We need our own rear hub for the disc-brake mountain bikes we supply, because the ones we buy in are heavy and riders complain about slack in the pedals. Plan on 30,000 a year and a factory cost of about 38 dollars. It should weigh under 450 g and take up drive in less than 12 degrees of pedalling. Design for 300 Nm at the hub in the lowest gear, a 51-tooth sprocket, together with 1,500 N on the wheel. It will live in mud, rain and wash water. The part that carries the cassette must come off for cleaning, and the wheel's own bearings must be changeable, with ordinary workshop tools.

The bike fixes these sizes. The dropouts are 148 mm apart and take round ends of 19 mm, with a 12 mm thru-axle. The brake rotor has a 34 mm bore and six M5 bolts on a 44 mm circle, and sits 18.8 mm inside the left dropout. The cassette is the 23-spline twelve-speed kind: 32.5 mm over the splines, 30.2 mm at the roots, 15 degree pitch with one wide spline and one wide gap, and an M28 x 1 lock ring. It stops 39.4 mm inside the right dropout, and the splines end 26 mm further out. Wheels are laced with 32 ordinary 2 mm J-bend spokes, 16 a side.

We're a bicycle component maker with CNC lathes and mills, presses, forging, die casting, extrusion, broaching, grinding, welding and sheet metal work. Heat treatment, plating, anodising, sintering, metal and plastic injection moulding, rubber and wire parts are all within reach through regular suppliers. Standard bearings and seals can come from the catalogue.

The designer's answer:

**What the bike asks of the hub**

Positions are in millimetres from the left dropout. A 51-tooth sprocket has a pitch radius of 103 mm, so 300 Nm means 2,900 N of chain pull. In the lowest gear it acts near the cassette's stop, at 108.6. The wheel's 1,500 N acts at right angles to it. I take the thru-axle's clamp as 7 kN, an estimate.

**Design decisions**

1. **Pawls round the inner freehub bearing.** The alternative is a pair of face-toothed rings with a spring. At some 15 mm long, they would move the inner bearing's centre from 95.9 to about 107.5, almost under the chain. It would then carry about 2,650 N instead of 1,400 N. Pawls need only radial room, so ratchet and bearing share most of their length.

2. **Six pawls and 36 teeth.** Drive resumes within 10 degrees; 30 teeth would sit exactly on the 12 degree limit. As 36 is a multiple of six, all the pawls engage together. Each carries 300 Nm / (6 x 17.95 mm) = 2,790 N on a face of about 0.9 x 6.1 mm, or 510 MPa. If only three bear, that is 1,020 MPa, below the 1,200 MPa I allow on hardened steel. A three-pawl ratchet with one pawl idle would reach 1,520 MPa.

3. **An aluminium freehub body.** It holds about 17 cm³: 48 g in 7075-T6, or 133 g in steel, which would take the hub past 450 g. The round pawl heels make aluminium possible. With the tooth root's reaction added, each heel carries about 3.5 kN over 2.85 x 7.5 mm, or 160 MPa against a yield of 500.

4. **A steel axle, 17 mm in the shell and 15 mm in the freehub.** Keeping 17 mm throughout would need 26 mm bearings in the freehub, and the spring holes would break into their seats. With 24 mm bearings, 0.9 mm of wall remains. At the inner freehub bearing the chain gives 74 Nm and the wheel 39 Nm, together 84 Nm. Over a section modulus of 189 mm³ that is 440 MPa. Aluminium would have almost no margin, so the axle is 42CrMo4, tempered to a yield of about 800 MPa.

5. **Four bearings, each against a shoulder.** Two 6903 carry the shell. Two double-row 3802 carry the freehub, where the chain puts 1,400 and 1,500 N on them against a static rating of about 1,900 N.

6. **The clamp runs through the inner rings.** The stack is rotor cap, bearing, axle shoulders, bearing, clearance spacer, bearing, spacer tube, bearing and drive cap: 20 + 7 + 54.9 + 7 + 3.5 + 7 + 17.6 + 7 + 24 = 148. The axle stops 1 mm short of the floor in each cap, so it never takes the clamp at its ends. Shoulder distances are held to ±0.025. The tube is made 17.63 long, because the clamp shortens it by 7,000 x 17.63 / (61.5 x 71,000) = 0.03.

7. **One screwed cap and one that pulls off.** Two screwed caps would cost another pair of threads and block the axle's end. The rotor cap is held by an O-ring. With it off, a 12 mm hexagon key holds the axle while a 17 mm cone spanner turns the drive cap.

8. **A separate hardened drive ring, M40 x 1.** Aluminium teeth would not stand the pawls. Pedalling tightens the ring against a floor in the shell. With dry friction of 0.25, its thrust is 300 Nm / (0.16 + 0.25 x (22.7 + 18.3)) mm = 29 kN. The shell's relief there has 393 mm² of section, so 74 MPa on average; its round corner peaks at an estimated 390 MPa. Grease would raise the thrust to about 47 kN and the corner past yield, so the thread goes in dry, on threadlocker.

9. **Flanges set wide apart.** Their middles stand 36.3 mm left and 22.7 mm right of centre. The freehub's flange and seal keep the right one in. The left spokes therefore run at about 62% of the right side's tension, which I accept for the wider base.

10. **Sealing in layers.** A rubber lip on the freehub runs in the shell's 41 mm mouth and guards the ratchet. Thin rims on the caps run 0.24 mm from the bores round them and shield the outer bearings, which have their own seals.

**Making 30,000 hubs a year**

- **Shell:** forged 7075, treated to T6, turned, milled and black anodised. A 70 mm bar 84 mm long weighs 0.9 kg, most of it chips, so the cost aim favours forging. The 5 and 7 mm blends suit round-nosed turning tools. The inner spoke seats are spherical, so a ball mill can cut them from a slant.
- **Freehub body:** forged, treated to T6, turned, milled, broached and hard anodised. The broach needs the 1.5 mm run-out groove, and the pockets open at the end face for the cutter.
- **Axle:** turned from tempered tube with all seats in one holding, then broached and zinc plated. The socket has chip room behind it.
- **Drive ring:** 16MnCr5, turned, broached, case hardened and ground on its seating face. The teeth run right through.
- **Pawls:** 180,000 a year, so metal injection moulding in 42CrMo4 beats milling on cost. It asks for slight draft.
- **Caps and spacers:** turned 7075.
- **Springs and pawl retainer:** stainless wire.
- **Freehub seal:** compression-moulded nitrile.
- **Bought:** the four bearings, and a 16.5 x 1.5 O-ring.

**Order of assembly**

1. Press the drive-side bearing into the shell and screw in the drive ring.
2. Pass the axle in from the rotor side, and press the other shell bearing over it.
3. Aside, press one bearing into the freehub body, drop in the tube and press in the second.
4. Fit the seal, springs and pawls, then spring the retainer through the pawls' slots.
5. Slide on the clearance spacer, wide bore first.
6. Push on the freehub with a backward twist; the drive ring's conical mouth folds the pawls.
7. Tighten the drive cap to 10 Nm.
8. Push on the rotor cap with its O-ring.

**Against the brief**

- **Frame, rotor, cassette and spokes:** met at drawn sizes. Four bearings each 0.12 mm narrow would make the hub 147.5 wide; the buyer must say whether the frame may close that gap.
- **Mass under 450 g:** met, 390 g.
- **Take-up under 12 degrees:** met, 10 degrees.
- **300 Nm with 1,500 N:** in the lowest gear, axle, pawls and bearings pass on static calculation. The shell's pass rests on the assumed friction of 0.25 at the drive ring, which has to be measured with the threadlocker in place. The axle's notches reach an estimated 590 to 650 MPa against 800, so fatigue is to be tested.
- **Mud and washing:** to be tested.
- **Service:** met. The freehub comes off with the key and spanner. The axle's shoulders drive out the shell bearings, the 30 mm drive-side one passing through the ring's 35 mm bore.
- **30,000 a year:** the processes suit it, but cycle times and suppliers' capacity are still to be worked out.
- **38 dollars:** not costed. Forged blanks, moulded pawls, catalogue bearings and the single screwed cap serve it, but every piece must be priced before release.

Weak spots still open:

- The same chain pull on middle and small sprockets puts an estimated 2,900 to 4,500 N on the outer freehub bearing, above its static rating. The design needs a stronger bearing there.
- The smallest bearing ring in the largest seat is barely tight. A tighter seat or retaining compound must keep it from creeping.
- The spacer tube leaves no edge for driving out the freehub's bearings. It should get a notch at each end, which isn't in the model yet.

design.py (build123d, millimetres) builds the pieces and their assembly, and ends with product, the parts list, where each made piece names the folder of its shop programs. Its other words: bodies: what moves as one, the first standing still; joins: how the copies of a body hold; joints: a tree, each at 0 in the pose drawn; flexible: thin and springy; followers: pushed along until they touch; springs: their two ends; order: each copy with the way it comes from, and how far; show: about six seconds of the product at work; stands: false if it is held, hung or bolted down; mounted: what a wall, door or bench holds; part_of: the larger machine; in_place: wound, tied or threaded where it sits; carries: the load of its use; yearly: how many are made in a year; spec: the ratings, loads, sizes and flows of such a product; tolerances: datums, sizes and fits that matter, by piece.

FILE: design.py
"""Rear bicycle hub, 12 x 148, with a six-bolt rotor mount and a six-pawl, 23-spline freehub.

Every piece but the pawls and their springs has the hub's axis as its Z axis, pointing to the drive side; seen from there the hub drives clockwise.
A size named _AT is measured from the rotor cap's end face. Outlines are corners (radius, z, blend radius).
"""
from math import cos, radians, sin, sqrt, tan

from build123d import *


# Frame faces: 12 x 148 thru-axle standard
WIDTH, THRU_BORE, CAP_D = 148, 12.1, 19
EDGE = 0.4  # broken edges
LEAD = 0.5  # lead-in of bores and of the axle's plain end
PITCH, RELIEF_W, RELIEF_OVER = 1, 2, 0.1  # turned threads and their reliefs

# Bearings: two 6903 in the shell, and two double-row 3802 that share the chain's pull in the freehub
SHELL_AXLE_D, SHELL_BEARING_D, BODY_AXLE_D, BODY_BEARING_D, BEARING_W, BEARING_CORNER = 17, 30, 15, 24, 7, 0.3
SEAT_FIT, JOURNAL_PLAY = 0.017, 0.03  # outer rings at the middle of N6; the journals slide in the inner rings once plated
SHELL_SEAT_D, BODY_SEAT_D = SHELL_BEARING_D - SEAT_FIT, BODY_BEARING_D - SEAT_FIT
# Every ring stops on a shoulder; once clamped, a pair's inner and outer shoulders are equally far apart within its axial play
SPAN_LIMIT, TUBE_SQUEEZE = 0.025, 0.03  # plus or minus between two shoulders; the spacer tube is longer by what the thru-axle squeezes it
LEFT_BEARING_AT, RIGHT_BEARING_AT, INNER_BEARING_AT, OUTER_BEARING_AT = 20, 81.9, 92.4, 117
LEFT_SHOULDER_AT, CLEARANCE_AT, TUBE_AT, DRIVE_CAP_AT = (
    z + BEARING_W for z in (LEFT_BEARING_AT, RIGHT_BEARING_AT, INNER_BEARING_AT, OUTER_BEARING_AT))

# Axle and spacers
AXLE_FROM, AXLE_TO, AXLE_THREAD_AT, CENTRE_ANGLE = 8.5, 145, 134.5, 60
UNDERCUT_D, SHOULDER_D, SHOULDER_W, WAIST_D = 16.7, 20, 3, 16
FORM_E_DEPTH, FORM_E_BLEND, FORM_E_W = 0.3, 0.6, 2.5  # relief at the drive-side shoulder, DIN 509 form E
STEP_ANGLE, STEP_BLEND = 30, 5  # the step between the journals lies under the clearance spacer
HEX_AF, HEX_W, CHIP_ROOM_D = 12.05, 9, 14.2  # socket for a 12 mm hexagon key (ISO 2936), which holds the axle against the drive cap
SPACER_D, SLIDE_PLAY, SPACER_LAND, TUBE_COLLAR_D, TUBE_COLLAR_W = 17.5, 0.1, 0.6, 21.6, 1.5  # the collar centres the tube in the body
NOSE_W = 0.5  # caps and spacers touch the inner rings only

# Shell: six-bolt rotor standard, M5 on a 44 mm circle round a boss for the rotor's 34 mm bore
BOLTS, BOLT_D, BOLT_CIRCLE, BOSS_D = 6, 5, 44, 33.8
BOSS_AT, ROTOR_AT, MOUNT_W = 17.8, 18.8, 7.5
MOUNT_D, MOUNT_ROOT_D, LOBE_W, LOBE_TIP_R, LOBE_ROOT_R = 52, 38.5, 8.5, 2, 2.5
NECK_D, BARREL_D, BELL_D, CONE_AT, CONE_ANGLE, MOUTH_AT = 36, 30, 46, 78.5, 40, 101.8
LEFT_FLANGE_D, LEFT_FLANGE_AT, LEFT_FLANGE_W, LEFT_FLANGE_TAPER = 69, 36.2, 3, 1
RIGHT_FLANGE_D, RIGHT_FLANGE_AT, RIGHT_FLANGE_W = 66, 95, 3.3
RIM_R, SMALL_BLEND, MOUTH_R, NECK_BLEND, BARREL_BLEND = 0.8, 2, 1.5, 5, 7
SPOKES, SPOKE_D, SPOKE_SINK_D, SPOKE_PHASE = 16, 2.6, 3.3, 5  # in each flange, for 2 mm J-bend spokes
LEFT_SPOKE_CIRCLE, RIGHT_SPOKE_CIRCLE = 60, 57
SEAT_BALL_D = 5  # the inner countersinks are spherical, so that a ball mill cuts them true from aslant
BARREL_BORE, SEAL_BORE = 25, 41

# Drive ring, thread M40 x 1; it seats on the shell's floor, inside a round relief that carries the thread's thrust
RING_D, RING_AT, RING_W, RING_PILOT_D, THREAD_LEAD = 40, 89, 9, 34.8, 0.7
FLOOR_BLEND, RING_RELIEF_W, RELIEF_ANGLE = 1, 1.6, 25
TEETH, TOOTH_TIP_D, TOOTH_ROOT_D, TOOTH_LAND = 36, 35, 36.8, 0.8  # land in degrees; the pawls engage every 10 degrees
RING_MOUTH_D = 37.6  # a 45 degree cone, which folds the pawls as the freehub is pushed on

# Freehub body: 23-spline twelve-speed cassette standard, with one wide spline and one wide gap
SPLINES, SPLINE_PITCH, SPLINE_D, SPLINE_ROOT_D, SPLINE_LENGTH = 23, 15, 32.5, 30.2, 26
SPLINE_W, WIDE_SPLINE_W, SPLINE_LEAD, FIRST_SPLINE = 2, 4, 0.7, 60
COLLAR_D, COLLAR_AT, RUN_OUT_W, RUN_OUT_D = 37, 108.6, 1.5, 30
SHIELD_D, SHIELD_AT, SHIELD_W, SHIELD_SLOPE_W, SHIELD_BLEND = 40, 101.2, 1, 1.5, 1
LOCK_THREAD_D, LOCK_RELIEF_AT = 28, 125.5  # lock ring thread M28 x 1
CARRIER_D, BODY_BORE, BODY_AT = 34.4, 22, 89.6
BODY_END_AT = COLLAR_AT + SPLINE_LENGTH

# Pawls, pockets and springs; X runs along the engaged pawl
PAWLS, PAWL_W, PAWL_HEEL_D, PAWL_NECK, PAWL_DRAFT, PAWL_LEAD = 6, 7.5, 2.85, 1.8, 0.25, 0.5
PIVOT_R, PIVOT_ANGLE, NOSE_ANGLE, NOSE_BEARING = 14.8, 81.5, 58, 0.75  # the nose lies on three quarters of a tooth's slope
SOCKET_D, POCKET_DEPTH, POCKET_FOLD, POCKET_DROP, LIP_ANGLE = 3, 7.8, 11, 1, 62
SPRING_D, SPRING_WIRE, SPRING_COILS, SPRING_FREE, SPRING_FITTED = 2, 0.2, 3, 2.8, 2.3
SPRING_HOLE_D, SPRING_ARM = 2.2, 4.8

# Pawl retainer: a wire ring that lies in a groove of the carrier and in a slot of each pawl
# With the freehub off, it keeps the pawls from sliding out, and stops them while their springs still press
RETAINER_WIRE, RETAINER_ARC, RETAINER_GROOVE_D, RETAINER_GROOVE_W = 0.9, 352, 32.2, 1
RETAINER_FREE = 15  # degrees that it is coiled further than it sits, so that it grips the groove
SLOT_FLOOR_D, SLOT_W, SLOT_FLOOR_LENGTH = 31.9, 1.1, 5

# Freehub seal, stretched in a groove of the carrier; so stretched, its lip is LIP_PRESS larger than the shell's mouth
SEAL_W, SEAL_WALL, SEAL_STRETCH, LIP_PRESS, LIP_T, LIP_REACH, LIP_LAND = 2.5, 1.5, 0.4, 0.4, 1.1, 2, 0.4
SEAL_GROOVE_D, SEAL_AT = 33.6, SHIELD_AT - SEAL_W

# End caps
CAP_TAPER_FROM, CAP_TAPER_TO, CAP_WIDE_D, CAP_TAPER_BLEND = 4.5, 12.5, 21.5, 8
FLATS_AF, FLATS_AT, FLATS_W = 17, 141.5, 4.5  # 17 mm cone spanner
CAP_RIM_W, CAP_RIM_GAP, CAP_END_GAP = 1, 0.25, 1
PILOT_D, PILOT_W, CAP_THREAD_W = 15.05, 10, 8  # the drive cap rides on the plain journal, ahead of its thread M15 x 1
O_RING_BORE, CORD_D, GLAND_D, GLAND_W, GLAND_AT = 16.5, 1.5, 19.4, 2, 14  # the O-ring grips the axle, squeezed by a fifth


def polar(radius, angle):
    return Vector(radius * cos(radians(angle)), radius * sin(radians(angle)))


def relief(diameter, start):
    """The corners of an inside thread's relief groove; the thread lies on its drive side."""
    return [(diameter / 2 + RELIEF_OVER, start, 0), (diameter / 2 + RELIEF_OVER, start + RELIEF_W, 0), (diameter / 2, start + RELIEF_W, 0)]


def on_body(*corners):
    """Corners measured from the freehub body's inboard face."""
    return [(r, z - BODY_AT, blend) for r, z, blend in corners]


def half_section(outside, bore):
    """The face between two outlines that both run toward the drive side."""
    corners = outside + bore[::-1]
    with BuildSketch() as section:
        with BuildLine():
            Polyline([corner[:2] for corner in corners], close=True)
        make_face()
        for r, z, blend in corners:
            if blend:
                fillet(section.vertices().sort_by_distance((r, z))[0], blend)
    return section.sketch


def turned(outside, bore):
    section = half_section(outside, bore)
    with BuildPart() as piece:
        with BuildSketch(Plane.XZ):
            add(section)
        revolve(axis=Axis.Z)
    return piece.part


MOUNT_BACK_AT, BELL_AT = ROTOR_AT + MOUNT_W, CONE_AT + (BELL_D - BARREL_D) / 2 / tan(radians(CONE_ANGLE))
LEFT_INNER_AT, RIGHT_OUTER_AT = LEFT_FLANGE_AT + LEFT_FLANGE_W, RIGHT_FLANGE_AT + RIGHT_FLANGE_W
SHELL_FRONT = [(BOSS_D / 2, BOSS_AT, EDGE), (BOSS_D / 2, ROTOR_AT, 0), (MOUNT_D / 2, ROTOR_AT, EDGE)]
SHELL_NECK = [(MOUNT_D / 2, MOUNT_BACK_AT, EDGE), (NECK_D / 2, MOUNT_BACK_AT, SMALL_BLEND),
              (NECK_D / 2, LEFT_FLANGE_AT - LEFT_FLANGE_TAPER, NECK_BLEND), (LEFT_FLANGE_D / 2, LEFT_FLANGE_AT, RIM_R)]
SHELL_WAIST = [(LEFT_FLANGE_D / 2, LEFT_INNER_AT, RIM_R), (BARREL_D / 2, LEFT_INNER_AT, BARREL_BLEND), (BARREL_D / 2, CONE_AT, BARREL_BLEND),
               (BELL_D / 2, BELL_AT, SMALL_BLEND), (BELL_D / 2, RIGHT_FLANGE_AT, SMALL_BLEND), (RIGHT_FLANGE_D / 2, RIGHT_FLANGE_AT, RIM_R)]
SHELL_LIP = [(RIGHT_FLANGE_D / 2, RIGHT_OUTER_AT, RIM_R), (BELL_D / 2, RIGHT_OUTER_AT, MOUTH_R), (BELL_D / 2, MOUTH_AT, MOUTH_R)]
LEFT_SEAT = [(SHELL_SEAT_D / 2 + LEAD, BOSS_AT, 0), (SHELL_SEAT_D / 2, BOSS_AT + LEAD, 0),
             (SHELL_SEAT_D / 2, LEFT_SHOULDER_AT, 0), (BARREL_BORE / 2, LEFT_SHOULDER_AT, 0)]
RIGHT_SEAT = [(BARREL_BORE / 2, RIGHT_BEARING_AT, 0), (SHELL_SEAT_D / 2, RIGHT_BEARING_AT, 0),
              (SHELL_SEAT_D / 2, RING_AT - LEAD, 0), (SHELL_SEAT_D / 2 + LEAD, RING_AT, 0)]
RING_THREAD_AT = RING_AT + RING_RELIEF_W + RELIEF_OVER / tan(radians(RELIEF_ANGLE))
RING_RELIEF = [(RING_D / 2 + RELIEF_OVER, RING_AT, FLOOR_BLEND), (RING_D / 2 + RELIEF_OVER, RING_AT + RING_RELIEF_W, 0)]
RING_THREAD = [(RING_D / 2, RING_THREAD_AT, 0), (RING_D / 2, RING_AT + RING_W - LEAD, 0)]
SHELL_MOUTH = [(SEAL_BORE / 2, RING_AT + RING_W, 0), (SEAL_BORE / 2, MOUTH_AT - LEAD, 0), (SEAL_BORE / 2 + EDGE, MOUTH_AT, 0)]
LEFT_HOLES_AT = LEFT_FLANGE_AT - LEFT_FLANGE_TAPER * (LEFT_FLANGE_D - LEFT_SPOKE_CIRCLE) / (LEFT_FLANGE_D - NECK_D)
SPOKE_ROWS = [(LEFT_SPOKE_CIRCLE, SPOKE_PHASE + 180 / SPOKES, LEFT_HOLES_AT, LEFT_INNER_AT),  # circle, phase, outer and inner face
              (RIGHT_SPOKE_CIRCLE, SPOKE_PHASE, RIGHT_OUTER_AT, RIGHT_FLANGE_AT)]
SEAT_BALL_ABOVE = sqrt(SEAT_BALL_D ** 2 - SPOKE_SINK_D ** 2) / 2


def spoke_mouths(circle, phase, face, other_face, above=0):
    """The mouths of a flange's holes in one face, each with its Z out of the metal."""
    tip = 0 if face > other_face else 180
    return [Rotation(0, 0, phase + k * 360 / SPOKES) * Location((circle / 2, 0, face), (0, tip, 0)) * Pos(0, 0, above) for k in range(SPOKES)]


def mount_outline():
    with BuildSketch() as mount:
        with PolarLocations(MOUNT_D / 4, BOLTS):
            Rectangle(MOUNT_D / 2 + 2, LOBE_W)
        Circle(MOUNT_ROOT_D / 2)
        Circle(MOUNT_D / 2, mode=Mode.INTERSECT)
        for diameter, radius in ((MOUNT_ROOT_D, LOBE_ROOT_R), (MOUNT_D, LOBE_TIP_R)):
            fillet([v for v in mount.vertices() if abs(Vector(v).length - diameter / 2) < 0.01 and abs(v.Y) > 1], radius)
    return mount.sketch


def make_shell():
    blank = turned(SHELL_FRONT + SHELL_NECK + SHELL_WAIST + SHELL_LIP, LEFT_SEAT + RIGHT_SEAT + RING_RELIEF + RING_THREAD + SHELL_MOUTH)
    lobes = mount_outline()
    with BuildPart() as shell:
        add(blank)
        with BuildSketch(Plane.XY.offset(ROTOR_AT)):
            Circle(MOUNT_D / 2 + 1)
            add(lobes, mode=Mode.SUBTRACT)
        extrude(amount=MOUNT_W + SMALL_BLEND, mode=Mode.SUBTRACT)
        with BuildSketch(Plane.XY.offset(ROTOR_AT)):
            with PolarLocations(BOLT_CIRCLE / 2, BOLTS):
                Circle(BOLT_D / 2)
        extrude(amount=MOUNT_W + SMALL_BLEND, mode=Mode.SUBTRACT)
        for circle, phase, outer, inner in SPOKE_ROWS:
            with Locations(spoke_mouths(circle, phase, outer, inner)):
                CounterSinkHole(SPOKE_D / 2, SPOKE_SINK_D / 2, abs(outer - inner) + 1, 90)
            with Locations(spoke_mouths(circle, phase, inner, outer, SEAT_BALL_ABOVE)):
                Sphere(SEAT_BALL_D / 2, mode=Mode.SUBTRACT)
    return shell.part


GROOVE_FROM, GROOVE_TO = (BODY_AT + (POCKET_DEPTH + side * RETAINER_GROOVE_W) / 2 for side in (-1, 1))
BODY_CARRIER = on_body((CARRIER_D / 2, BODY_AT, EDGE), (CARRIER_D / 2, GROOVE_FROM, 0), (RETAINER_GROOVE_D / 2, GROOVE_FROM, 0),
                       (RETAINER_GROOVE_D / 2, GROOVE_TO, 0), (CARRIER_D / 2, GROOVE_TO, 0), (CARRIER_D / 2, SEAL_AT, 0),
                       (SEAL_GROOVE_D / 2, SEAL_AT, 0), (SEAL_GROOVE_D / 2, SHIELD_AT, 0), (SHIELD_D / 2, SHIELD_AT, 0))
BODY_COLLAR = on_body((SHIELD_D / 2, SHIELD_AT + SHIELD_W, 0), (COLLAR_D / 2, SHIELD_AT + SHIELD_W + SHIELD_SLOPE_W, SHIELD_BLEND),
                      (COLLAR_D / 2, COLLAR_AT, EDGE))
BODY_RUN_OUT = on_body((RUN_OUT_D / 2, COLLAR_AT, 0), (RUN_OUT_D / 2, COLLAR_AT + RUN_OUT_W, 0), (SPLINE_D / 2, COLLAR_AT + RUN_OUT_W, 0))
BODY_END = on_body((SPLINE_D / 2, BODY_END_AT - SPLINE_LEAD, 0), (SPLINE_D / 2 - SPLINE_LEAD, BODY_END_AT, 0))
INNER_SEAT = on_body((BODY_SEAT_D / 2 + EDGE, BODY_AT, 0), (BODY_SEAT_D / 2, BODY_AT + EDGE, 0),
                     (BODY_SEAT_D / 2, TUBE_AT, 0), (BODY_BORE / 2, TUBE_AT, 0))
OUTER_SEAT = on_body((BODY_BORE / 2, OUTER_BEARING_AT, 0), (BODY_SEAT_D / 2, OUTER_BEARING_AT, 0),
                     (BODY_SEAT_D / 2, LOCK_RELIEF_AT - EDGE, 0), (BODY_SEAT_D / 2 + EDGE, LOCK_RELIEF_AT, 0))
LOCK_THREAD = on_body(*relief(LOCK_THREAD_D, LOCK_RELIEF_AT), (LOCK_THREAD_D / 2, BODY_END_AT, 0))
PIVOT = polar(PIVOT_R, PIVOT_ANGLE)
SPRING_FOOT = PIVOT + Vector(SPRING_ARM, -PAWL_NECK / 2 - SPRING_FITTED, POCKET_DEPTH / 2)


def spline_gaps():
    """The driving flanks are evenly pitched; the wide spline and the wide gap lie side by side."""
    with BuildSketch() as gaps:
        Circle(SPLINE_D / 2 + 1)
        Circle(SPLINE_ROOT_D / 2, mode=Mode.SUBTRACT)
        with PolarLocations(SPLINE_D / 2, SPLINES - 1, FIRST_SPLINE + SPLINE_PITCH, (SPLINES - 1) * SPLINE_PITCH):
            Rectangle(SPLINE_D / 4, SPLINE_W, mode=Mode.SUBTRACT)
        with PolarLocations(SPLINE_D / 2, 1, FIRST_SPLINE), Locations((0, (SPLINE_W - WIDE_SPLINE_W) / 2)):
            Rectangle(SPLINE_D / 4, WIDE_SPLINE_W, mode=Mode.SUBTRACT)
    return gaps.sketch


def pocket_outline():
    """A socket that wraps the pawl's heel, and a floor on which the pawl folds flat."""
    floor = PIVOT + polar(POCKET_DROP, -90 - POCKET_FOLD)
    with BuildSketch() as pocket:
        Polygon(floor, floor + polar(PIVOT_R, -POCKET_FOLD), PIVOT + polar(2 * SOCKET_D, LIP_ANGLE), PIVOT, align=None)
        with Locations(PIVOT):
            Circle(SOCKET_D / 2)
    return pocket.sketch


def make_freehub_body():
    blank = turned(BODY_CARRIER + BODY_COLLAR + BODY_RUN_OUT + BODY_END, INNER_SEAT + OUTER_SEAT + LOCK_THREAD)
    gaps, pocket = spline_gaps(), pocket_outline()
    with BuildPart() as body:
        add(blank)
        with BuildSketch(Plane.XY.offset(COLLAR_AT + RUN_OUT_W - BODY_AT)):
            add(gaps)
        extrude(amount=SPLINE_LENGTH, mode=Mode.SUBTRACT)
        with BuildSketch():
            with PolarLocations(0, PAWLS):
                add(pocket)
        extrude(amount=POCKET_DEPTH, mode=Mode.SUBTRACT)
        with PolarLocations(0, PAWLS), Locations(Plane(SPRING_FOOT, z_dir=(0, 1, 0))):
            Cylinder(SPRING_HOLE_D / 2, SPRING_FITTED, align=(Align.CENTER, Align.CENTER, Align.MIN), mode=Mode.SUBTRACT)
    return body.part


def tooth_gap(angle):
    """The corners of one gap, anticlockwise: up the radial driving face, along the root, down the slope."""
    return [polar(TOOTH_TIP_D / 2, angle), polar(TOOTH_ROOT_D / 2, angle),
            polar(TOOTH_ROOT_D / 2, angle + TOOTH_LAND), polar(TOOTH_TIP_D / 2, angle + 360 / TEETH - TOOTH_LAND)]


RING_TEETH = [corner for k in range(TEETH) for corner in tooth_gap(NOSE_ANGLE + k * 360 / TEETH)]
RING_CHAMFER = FLOOR_BLEND - RELIEF_OVER
RING_OUTSIDE = [(RING_D / 2 - RING_CHAMFER, 0, 0), (RING_D / 2, RING_CHAMFER, 0),
                (RING_D / 2, RING_W - THREAD_LEAD, 0), (RING_D / 2 - THREAD_LEAD, RING_W, 0)]
RING_BORE = [(RING_PILOT_D / 2, 0, 0), (RING_PILOT_D / 2, RING_W - (RING_MOUTH_D - RING_PILOT_D) / 2, 0), (RING_MOUTH_D / 2, RING_W, 0)]


def make_drive_ring():
    blank = turned(RING_OUTSIDE, RING_BORE)
    with BuildPart() as ring:
        add(blank)
        with BuildSketch():
            Polygon(*RING_TEETH, align=None)
        extrude(amount=RING_W, mode=Mode.SUBTRACT)
    return ring.part


def retainer_slot(height):
    """The wire's room in a pawl: its floor follows the carrier's groove, and ends short of the nose."""
    with BuildPart() as slot:
        with BuildSketch():
            with Locations((-PAWL_HEEL_D / 2, -PAWL_NECK)):
                Rectangle(2 * SLOT_FLOOR_LENGTH, height, align=Align.MIN)
            with Locations(-PIVOT):
                Circle(SLOT_FLOOR_D / 2, mode=Mode.SUBTRACT)
            with Locations((SLOT_FLOOR_LENGTH, -PAWL_NECK)):
                Rectangle(SLOT_FLOOR_LENGTH, height, align=Align.MIN)
        extrude(amount=SLOT_W / 2, both=True)
    return slot.part


def make_pawl():
    """Origin on the pivot, at half the width. The nose fills a gap of the drive ring, and its leading end is chamfered."""
    face, nose, land, slope = (corner - PIVOT for corner in tooth_gap(NOSE_ANGLE))
    chin = nose + (face - nose) * ((nose.Y + PAWL_NECK / 2) / (nose.Y - face.Y))
    crest = land + (slope - land) * NOSE_BEARING
    slot, end_r = retainer_slot(2 * PAWL_HEEL_D), TOOTH_ROOT_D / 2 - PAWL_LEAD
    with BuildPart() as pawl:
        with BuildSketch():
            Polygon((0, -PAWL_NECK / 2), chin, nose, land, crest, (PAWL_HEEL_D / 2, PAWL_NECK / 2), (0, PAWL_NECK / 2), align=None)
            Circle(PAWL_HEEL_D / 2)
        extrude(amount=PAWL_W / 2, both=True, taper=PAWL_DRAFT)
        add(slot, mode=Mode.SUBTRACT)
        with Locations(-PIVOT):
            Cone(end_r - PAWL_W / 2, end_r + 3 * PAWL_W / 2, 2 * PAWL_W, mode=Mode.INTERSECT)
    return pawl.part


def make_pawl_spring():
    with BuildPart() as spring:
        with BuildSketch():
            Circle(SPRING_D / 2)
            Circle(SPRING_D / 2 - SPRING_WIRE, mode=Mode.SUBTRACT)
        extrude(amount=SPRING_FITTED)
    return spring.part


def make_pawl_retainer():
    with BuildPart() as retainer:
        with BuildSketch(Plane.XZ), Locations(((RETAINER_GROOVE_D + RETAINER_WIRE) / 2, 0)):
            Circle(RETAINER_WIRE / 2)
        revolve(axis=Axis.Z, revolution_arc=RETAINER_ARC)
    return retainer.part


SEAL_IN = (SEAL_GROOVE_D - SEAL_STRETCH) / 2
SEAL_OUT = sqrt((SEAL_BORE + LIP_PRESS) ** 2 - SEAL_GROOVE_D ** 2 + (2 * SEAL_IN) ** 2) / 2  # as moulded: rubber keeps its volume
SEAL_OUTSIDE = [(SEAL_IN + SEAL_WALL, 0, 0), (SEAL_OUT, LIP_REACH - LIP_LAND, 0), (SEAL_OUT, LIP_REACH, 0),
                (SEAL_OUT - LIP_T, LIP_REACH, 0), (SEAL_IN + SEAL_WALL, LIP_T, 0), (SEAL_IN + SEAL_WALL, SEAL_W, 0)]
SEAL_INSIDE = [(SEAL_IN, 0, 0), (SEAL_IN, SEAL_W, EDGE)]


def make_freehub_seal():
    return turned(SEAL_OUTSIDE, SEAL_INSIDE)

SHELL_JOURNAL_R, BODY_JOURNAL_R = ((size - JOURNAL_PLAY) / 2 for size in (SHELL_AXLE_D, BODY_AXLE_D))
SHELL_SLIDE_R, BODY_SLIDE_R = ((size + SLIDE_PLAY) / 2 for size in (SHELL_AXLE_D, BODY_AXLE_D))
STEP_AT, HEX_TO = CLEARANCE_AT + (SHELL_JOURNAL_R - BODY_JOURNAL_R) / tan(radians(STEP_ANGLE)), AXLE_FROM + HEX_W
LEFT_JOURNAL = [(SHELL_JOURNAL_R - LEAD, AXLE_FROM, 0), (SHELL_JOURNAL_R, AXLE_FROM + 3 * LEAD, 0),
                (SHELL_JOURNAL_R, LEFT_SHOULDER_AT - RELIEF_W, 0), (UNDERCUT_D / 2, LEFT_SHOULDER_AT - RELIEF_W, 0),
                (UNDERCUT_D / 2, LEFT_SHOULDER_AT, 0), (SHOULDER_D / 2, LEFT_SHOULDER_AT, 0)]
AXLE_WAIST = [(SHOULDER_D / 2, LEFT_SHOULDER_AT + SHOULDER_W, 0), (WAIST_D / 2, LEFT_SHOULDER_AT + 3 * SHOULDER_W, 0),
              (WAIST_D / 2, RIGHT_BEARING_AT - 3 * SHOULDER_W, STEP_BLEND), (SHOULDER_D / 2, RIGHT_BEARING_AT - SHOULDER_W, 0)]
SHOULDER_RELIEF = [(SHOULDER_D / 2, RIGHT_BEARING_AT, 0), (SHELL_JOURNAL_R - FORM_E_DEPTH, RIGHT_BEARING_AT, FORM_E_BLEND),
                   (SHELL_JOURNAL_R - FORM_E_DEPTH, RIGHT_BEARING_AT + FORM_E_W / 2, 0), (SHELL_JOURNAL_R, RIGHT_BEARING_AT + FORM_E_W, 0)]
RIGHT_JOURNAL = [(SHELL_JOURNAL_R, CLEARANCE_AT, 0), (BODY_JOURNAL_R, STEP_AT, STEP_BLEND),
                 (BODY_JOURNAL_R, AXLE_TO - THREAD_LEAD, 0), (BODY_JOURNAL_R - THREAD_LEAD, AXLE_TO, 0)]
CENTRE_R = THRU_BORE / 2 + LEAD * tan(radians(CENTRE_ANGLE / 2))
AXLE_BORE = [(CENTRE_R, AXLE_FROM, 0), (THRU_BORE / 2, AXLE_FROM + LEAD, 0),
             (THRU_BORE / 2, HEX_TO, 0), (CHIP_ROOM_D / 2, HEX_TO, 0), (CHIP_ROOM_D / 2, HEX_TO + RELIEF_W, 0), (THRU_BORE / 2, HEX_TO + RELIEF_W, 0),
             (THRU_BORE / 2, AXLE_TO - LEAD, 0), (CENTRE_R, AXLE_TO, 0)]


def make_axle():
    blank = turned(LEFT_JOURNAL + AXLE_WAIST + SHOULDER_RELIEF + RIGHT_JOURNAL, AXLE_BORE)
    with BuildPart() as axle:
        add(blank)
        with BuildSketch(Plane.XY.offset(AXLE_FROM)):
            RegularPolygon(HEX_AF / 2, 6, major_radius=False)
        extrude(amount=HEX_W, mode=Mode.SUBTRACT)
    return axle.part


def nosed(radius, length):
    """The corners of a spacer's drive-side end."""
    return [(radius, length - NOSE_W, 0), (SPACER_D / 2, length - NOSE_W, 0), (SPACER_D / 2, length, 0)]


TUBE_W, CLEARANCE_W = OUTER_BEARING_AT - TUBE_AT + TUBE_SQUEEZE, INNER_BEARING_AT - CLEARANCE_AT
TUBE_COLLAR = TUBE_W - NOSE_W - TUBE_COLLAR_W
TUBE_OUTSIDE = [(SPACER_D / 2, 0, 0), (SPACER_D / 2, TUBE_COLLAR, 0), (TUBE_COLLAR_D / 2, TUBE_COLLAR, 0), *nosed(TUBE_COLLAR_D / 2, TUBE_W)]
TUBE_BORE = [(BODY_SLIDE_R, 0, 0), (BODY_SLIDE_R, TUBE_W, 0)]
CLEARANCE_OUTSIDE = [(SHOULDER_D / 2, 0, 0), *nosed(SHOULDER_D / 2, CLEARANCE_W)]
CLEARANCE_BORE = [(SHELL_SLIDE_R, 0, 0), (BODY_SLIDE_R, CLEARANCE_W - SPACER_LAND, 0), (BODY_SLIDE_R, CLEARANCE_W, 0)]


def make_spacer_tube():
    return turned(TUBE_OUTSIDE, TUBE_BORE)


def make_clearance_spacer():
    return turned(CLEARANCE_OUTSIDE, CLEARANCE_BORE)


LEFT_RIM_AT, LEFT_RIM_R = LEFT_BEARING_AT - NOSE_W - CAP_RIM_W, SHELL_BEARING_D / 2 - CAP_RIM_GAP
ROTOR_CAP_OUTSIDE = [
    (CAP_D / 2, 0, LEAD), (CAP_D / 2, CAP_TAPER_FROM, CAP_TAPER_BLEND), (CAP_WIDE_D / 2, CAP_TAPER_TO, CAP_TAPER_BLEND),
    (CAP_WIDE_D / 2, LEFT_RIM_AT, 0), (LEFT_RIM_R, LEFT_RIM_AT, 0), (LEFT_RIM_R, LEFT_RIM_AT + CAP_RIM_W, 0),
    (SHOULDER_D / 2, LEFT_RIM_AT + CAP_RIM_W, 0), (SHOULDER_D / 2, LEFT_BEARING_AT, 0)]
ROTOR_CAP_BORE = [
    (THRU_BORE / 2 + LEAD, 0, 0), (THRU_BORE / 2, LEAD, 0),
    (THRU_BORE / 2, AXLE_FROM - CAP_END_GAP, 0), (SHELL_SLIDE_R, AXLE_FROM - CAP_END_GAP, 0),
    (SHELL_SLIDE_R, GLAND_AT, 0), (GLAND_D / 2, GLAND_AT, 0), (GLAND_D / 2, GLAND_AT + GLAND_W, 0), (SHELL_SLIDE_R, GLAND_AT + GLAND_W, 0),
    (SHELL_SLIDE_R, LEFT_BEARING_AT - BEARING_CORNER, 0), (SHELL_SLIDE_R + BEARING_CORNER, LEFT_BEARING_AT, 0)]


def make_rotor_cap():
    return turned(ROTOR_CAP_OUTSIDE, ROTOR_CAP_BORE)


DRIVE_CAP_W, RIGHT_RIM_R = WIDTH - DRIVE_CAP_AT, BODY_BEARING_D / 2 - CAP_RIM_GAP
CAP_THREAD, CAP_RELIEF = PILOT_W + RELIEF_W, PILOT_W + RELIEF_W + CAP_THREAD_W
DRIVE_CAP_OUTSIDE = [
    (SPACER_D / 2, 0, 0), (SPACER_D / 2, NOSE_W, 0), (RIGHT_RIM_R, NOSE_W, 0), (RIGHT_RIM_R, NOSE_W + CAP_RIM_W, 0),
    (CAP_D / 2, NOSE_W + CAP_RIM_W, 0), (CAP_D / 2, DRIVE_CAP_W, LEAD)]
DRIVE_CAP_BORE = [
    (PILOT_D / 2 + BEARING_CORNER, 0, 0), (PILOT_D / 2, BEARING_CORNER, 0), (PILOT_D / 2, PILOT_W, 0),
    *relief(BODY_AXLE_D, PILOT_W), (BODY_AXLE_D / 2, CAP_RELIEF, 0),
    *relief(BODY_AXLE_D, CAP_RELIEF)[:2], (THRU_BORE / 2, CAP_RELIEF + RELIEF_W, 0),
    (THRU_BORE / 2, DRIVE_CAP_W - LEAD, 0), (THRU_BORE / 2 + LEAD, DRIVE_CAP_W, 0)]


def make_drive_cap():
    blank = turned(DRIVE_CAP_OUTSIDE, DRIVE_CAP_BORE)
    with BuildPart() as cap:
        add(blank)
        with BuildSketch(Plane.XY.offset(FLATS_AT - DRIVE_CAP_AT)):
            Rectangle(CAP_D, CAP_D + 2)
            Rectangle(CAP_D, FLATS_AF, mode=Mode.SUBTRACT)
        extrude(amount=FLATS_W, mode=Mode.SUBTRACT)
    return cap.part


def make_o_ring():
    with BuildPart() as ring:
        Torus((O_RING_BORE + CORD_D) / 2, CORD_D / 2)
    return ring.part


def make_bearing(bore, diameter):
    """The inner ring, and the outer ring with its balls and sunk seals."""
    wall, sunk, width = 0.32 * (diameter - bore), 0.3, BEARING_W
    land, race, seal = (bore + wall) / 2, (diameter - wall) / 2, (bore + wall + 0.1) / 2
    inner = turned([(land, 0, 0), (land, width, 0)], [(bore / 2, 0, BEARING_CORNER), (bore / 2, width, BEARING_CORNER)])
    outer = turned([(diameter / 2, 0, BEARING_CORNER), (diameter / 2, width, BEARING_CORNER)],
                   [(race, 0, 0), (race, sunk, 0), (seal, sunk, 0), (seal, width - sunk, 0), (race, width - sunk, 0), (race, width, 0)])
    return inner, outer


def at(station, turn=0):
    """The place of a piece on the hub's axis, which lies along X."""
    return Location((station - WIDTH / 2, 0, LEFT_FLANGE_D / 2), (0, 90, 0)) * Rotation(0, 0, turn)


def point(place):
    return [round(v, 3) for v in place.position]


BODY_TURN, CAP_TURN = 216, -10
POCKETS = [at(BODY_AT, BODY_TURN + k * 360 / PAWLS) for k in range(PAWLS)]
PAWL_PLACES = [pocket * Pos(PIVOT.X, PIVOT.Y, POCKET_DEPTH / 2) for pocket in POCKETS]
SPRING_PLACES = [pocket * Location(SPRING_FOOT, (-90, 0, 0)) for pocket in POCKETS]

if __name__ == "__main__":
    shell_inner, shell_outer = make_bearing(SHELL_AXLE_D, SHELL_BEARING_D)
    body_inner, body_outer = make_bearing(BODY_AXLE_D, BODY_BEARING_D)
    pawl, spring = make_pawl(), make_pawl_spring()
    assembly = Compound(children=[
        at(0) * make_axle(),  # Axle-1
        at(0) * make_shell(),  # Shell-1
        at(0) * make_rotor_cap(),  # Rotor cap-1
        at(GLAND_AT + GLAND_W / 2) * make_o_ring(),  # O-ring-1
        *[at(z) * shell_inner for z in (LEFT_BEARING_AT, RIGHT_BEARING_AT)],  # Shell bearing inner ring
        *[at(z) * shell_outer for z in (LEFT_BEARING_AT, RIGHT_BEARING_AT)],  # Shell bearing outer ring
        at(RING_AT, BODY_TURN) * make_drive_ring(),  # Drive ring-1
        at(CLEARANCE_AT) * make_clearance_spacer(),  # Clearance spacer-1
        at(BODY_AT, BODY_TURN) * make_freehub_body(),  # Freehub body-1
        *[at(z) * body_inner for z in (INNER_BEARING_AT, OUTER_BEARING_AT)],  # Double-row bearing inner ring
        *[at(z) * body_outer for z in (INNER_BEARING_AT, OUTER_BEARING_AT)],  # Double-row bearing outer ring
        at(TUBE_AT) * make_spacer_tube(),  # Spacer tube-1
        at(SEAL_AT) * make_freehub_seal(),  # Freehub seal-1
        *[place * pawl for place in PAWL_PLACES],  # Pawl
        *[place * spring for place in SPRING_PLACES],  # Pawl spring
        at(BODY_AT + POCKET_DEPTH / 2, BODY_TURN + PIVOT_ANGLE + 90 / PAWLS) * make_pawl_retainer(),  # Pawl retainer-1
        at(DRIVE_CAP_AT, CAP_TURN) * make_drive_cap(),  # Drive cap-1
    ])

FORWARD, LEFT, RIGHT = [-1, 0, 0], [-1, 0, 0], [1, 0, 0]
EACH = range(1, PAWLS + 1)
AL7075, CRMO, SPRING_STEEL = "aluminium 7075-T6", "alloy steel 42CrMo4", "stainless spring steel 301"
DOUBLE_ROW = {"bought": "double-row deep-groove ball bearing 3802-2RS C3, 15 x 24 x 7", "material": "bearing steel 100Cr6", "finish": "steel"}
BLACK = "#101012 glossy anodised"


def thread(male, diameter, start, end):
    return [{"male": male, "d": diameter, "pitch": PITCH, "from": [0, 0, start], "to": [0, 0, end]}]


def bearing(name, k, side, travel):
    return {"put": [f"{name} bearing inner ring-{k}", f"{name} bearing outer ring-{k}"], "from": side, "travel": travel}


def span(radius, left, right, *datums):
    """The limit between the two shoulders that set a pair of bearings apart, measured from the right one."""
    return {"datums": [[radius, 0, right], *datums], "features": [{"at": [radius, 0, left], "place": SPAN_LIMIT}]}


def seats(seat_d, bore, left, right):
    """The limits of a housing's shoulders, and of the seats beside them."""
    limits = span((seat_d + bore) / 4, left, right)
    limits["features"] += [{"at": [seat_d / 2, 0, z], "size": "JS6", "ra": 0.8} for z in (left - BEARING_W / 2, right + BEARING_W / 2)]
    return limits


product = {
    "name": "Rear bicycle hub, 12 x 148, six-bolt disc",
    "yearly": 30000,
    "part_of": "bicycle",
    "stands": False,
    "mounted": ["Rotor cap-1", "Drive cap-1"],
    "pieces": {
        # Shell and freehub body are solution treated, quenched and aged to T6 after forging
        "Shell": {"folder": "shell", "material": AL7075, "finish": BLACK, "threads": thread(False, RING_D, RING_THREAD_AT, RING_AT + RING_W)},
        "Freehub body": {"folder": "freehub_body", "material": AL7075, "finish": "#8a886c anodised aluminium"},
        # The axle's tube is bought quenched and tempered to 30 HRC
        "Axle": {"folder": "axle", "material": CRMO, "finish": "zinc steel", "threads": thread(True, BODY_AXLE_D, AXLE_THREAD_AT, AXLE_TO)},
        "Rotor cap": {"folder": "rotor_cap", "material": AL7075, "finish": BLACK},
        "Drive cap": {"folder": "drive_cap", "material": AL7075, "finish": BLACK, "threads": thread(False, BODY_AXLE_D, CAP_THREAD, CAP_RELIEF)},
        "Spacer tube": {"folder": "spacer_tube", "material": AL7075, "finish": "aluminium"},
        "Clearance spacer": {"folder": "clearance_spacer", "material": AL7075, "finish": "aluminium"},
        "Drive ring": {"folder": "drive_ring", "material": "case-hardening steel 16MnCr5", "finish": "blackened steel",
                       "threads": thread(True, RING_D, 0, RING_W)},
        "Pawl": {"folder": "pawl", "material": CRMO, "finish": "steel"},
        "Pawl spring": {"folder": "pawl_spring", "material": SPRING_STEEL, "finish": "stainless steel"},
        "Pawl retainer": {"folder": "pawl_retainer", "material": SPRING_STEEL, "finish": "stainless steel", "flexible": True},
        "Freehub seal": {"folder": "freehub_seal", "material": "rubber NBR", "finish": "black rubber"},
        # All bearings are the kind with two rubber seals and C3 clearance
        "Shell bearing inner ring": {"bought": "BEARING 6903"},
        "Shell bearing outer ring": {"bought": "BEARING 6903"},
        "Double-row bearing inner ring": DOUBLE_ROW,
        "Double-row bearing outer ring": DOUBLE_ROW,
        "O-ring": {"bought": f"ORING {O_RING_BORE}x{CORD_D}", "material": "rubber NBR"},
    },
    "tolerances": {
        "Shell": seats(SHELL_SEAT_D, BARREL_BORE, LEFT_SHOULDER_AT, RIGHT_BEARING_AT),
        "Freehub body": seats(BODY_SEAT_D, BODY_BORE, TUBE_AT - BODY_AT, OUTER_BEARING_AT - BODY_AT),
        "Axle": span((SHELL_AXLE_D + SHOULDER_D) / 4, LEFT_SHOULDER_AT, RIGHT_BEARING_AT, [SHELL_JOURNAL_R, 0, RIGHT_BEARING_AT + BEARING_W / 2]),
        "Spacer tube": span((BODY_AXLE_D + SPACER_D) / 4, 0, TUBE_W, [BODY_SLIDE_R, 0, TUBE_W / 2]),
    },
    "bodies": {
        "axle": ["Axle-1"],
        "shell": ["Shell-1", "Shell bearing outer ring-1", "Shell bearing outer ring-2", "Drive ring-1"],
        "freehub": ["Freehub body-1", "Double-row bearing outer ring-1", "Double-row bearing outer ring-2", "Freehub seal-1", "Pawl retainer-1",
                    *[f"Pawl spring-{k}" for k in EACH]],
        **{f"pawl {k}": [f"Pawl-{k}"] for k in EACH},
    },
    # The drive ring is screwed in ungreased, with threadlocker; pedalling only tightens it
    "joins": [
        *[[f"Shell bearing outer ring-{k}", "Shell-1", "press"] for k in (1, 2)],
        *[[f"Double-row bearing outer ring-{k}", "Freehub body-1", "press"] for k in (1, 2)],
        ["Pawl retainer-1", "Freehub body-1", "snap"],
        ["Freehub seal-1", "Freehub body-1", "press"],  # stretched into its groove
        ["O-ring-1", "Axle-1", "press"],  # grips by friction alone, so that the rotor cap pulls off by hand
    ],
    "joints": [
        # Forward, the freehub drives the wheel through the pawls; it can stand or turn back, but never run ahead of it
        {"name": "pedal", "type": "hinge", "on": "axle", "moves": "freehub", "at": point(at(COLLAR_AT)), "axis": FORWARD},
        {"name": "wheel", "type": "hinge", "on": "axle", "moves": "shell", "at": point(at(WIDTH / 2)), "axis": FORWARD},
        *[{"name": f"pawl {k}", "type": "hinge", "on": "freehub", "moves": f"pawl {k}", "at": point(place), "axis": FORWARD, "range": [0, POCKET_FOLD]}
          for k, place in zip(EACH, PAWL_PLACES)],
    ],
    "followers": [{"joint": f"pawl {k}", "between": [f"Pawl-{k}", "Drive ring-1"], "toward": -1} for k in EACH],
    "springs": [{"copy": f"Pawl spring-{k}", "from": ["freehub", point(place)], "to": [f"pawl {k}", point(place * Pos(0, 0, SPRING_FITTED))]}
                for k, place in zip(EACH, SPRING_PLACES)],
    "carries": [{"on": ["Shell-1"], "newtons": 1500, "way": [0, 0, 1]}],
    "spec": {
        "size": [WIDTH, LEFT_FLANGE_D, LEFT_FLANGE_D],
        "grams": 390,
        "mates": [["Shell-1", f"PCD {BOLT_CIRCLE}"], ["Shell-1", f"M{BOLT_D}"], ["Freehub body-1", f"M{LOCK_THREAD_D}x{PITCH}"]],
        "loads": [{"joint": "pedal", "newton_metres": 300}, {"joint": "wheel", "newton_metres": 300},
                  # the chain's pull on a 51-tooth sprocket at that torque
                  {"on": "Freehub body-1", "newtons": 2900, "way": [0, 1, 0], "at": point(at(COLLAR_AT))}],
    },
    "order": [
        {"put": ["Shell-1"]},
        bearing("Shell", 2, RIGHT, 25),
        {"put": ["Drive ring-1"], "from": RIGHT, "travel": 20},
        {"put": ["Axle-1"], "from": LEFT, "travel": 135},
        bearing("Shell", 1, LEFT, 25),
        {"put": ["Clearance spacer-1"], "from": RIGHT, "travel": 60},
        {"group": "freehub", "steps": [
            {"put": ["Freehub body-1"]},
            bearing("Double-row", 1, LEFT, 15),
            {"put": ["Spacer tube-1"], "from": RIGHT, "travel": 45},
            bearing("Double-row", 2, RIGHT, 20),
            {"put": ["Freehub seal-1"], "from": LEFT, "travel": 15},
            *[{"put": [f"Pawl spring-{k}"], "from": [round(v, 4) for v in place.z_axis.direction], "travel": 10} for k, place in zip(EACH, SPRING_PLACES)],
            {"put": [f"Pawl-{k}" for k in EACH], "from": LEFT, "travel": 10},  # each over its spring, which is held down
            {"put": ["Pawl retainer-1"], "in_place": "opened"}]},
        {"put": ["@freehub"], "from": RIGHT, "travel": 60},  # with a backward twist, while the ring's cone folds the pawls
        {"put": ["Drive cap-1"], "from": RIGHT, "travel": 25},  # 10 Nm, against a hexagon key in the axle's other end
        {"group": "rotor cap", "steps": [{"put": ["Rotor cap-1"]}, {"put": ["O-ring-1"], "from": RIGHT, "travel": 8}]},
        {"put": ["@rotor cap"], "from": LEFT, "travel": 15},
    ],
    "show": [
        {"move": {"pedal": 240, "wheel": 240}, "seconds": 2.2, "steady": True},
        {"move": {"wheel": 600}, "seconds": 3.3, "steady": True},
        {"move": {"pedal": 360, "wheel": 720}, "seconds": 1.1, "steady": True},
    ],
}
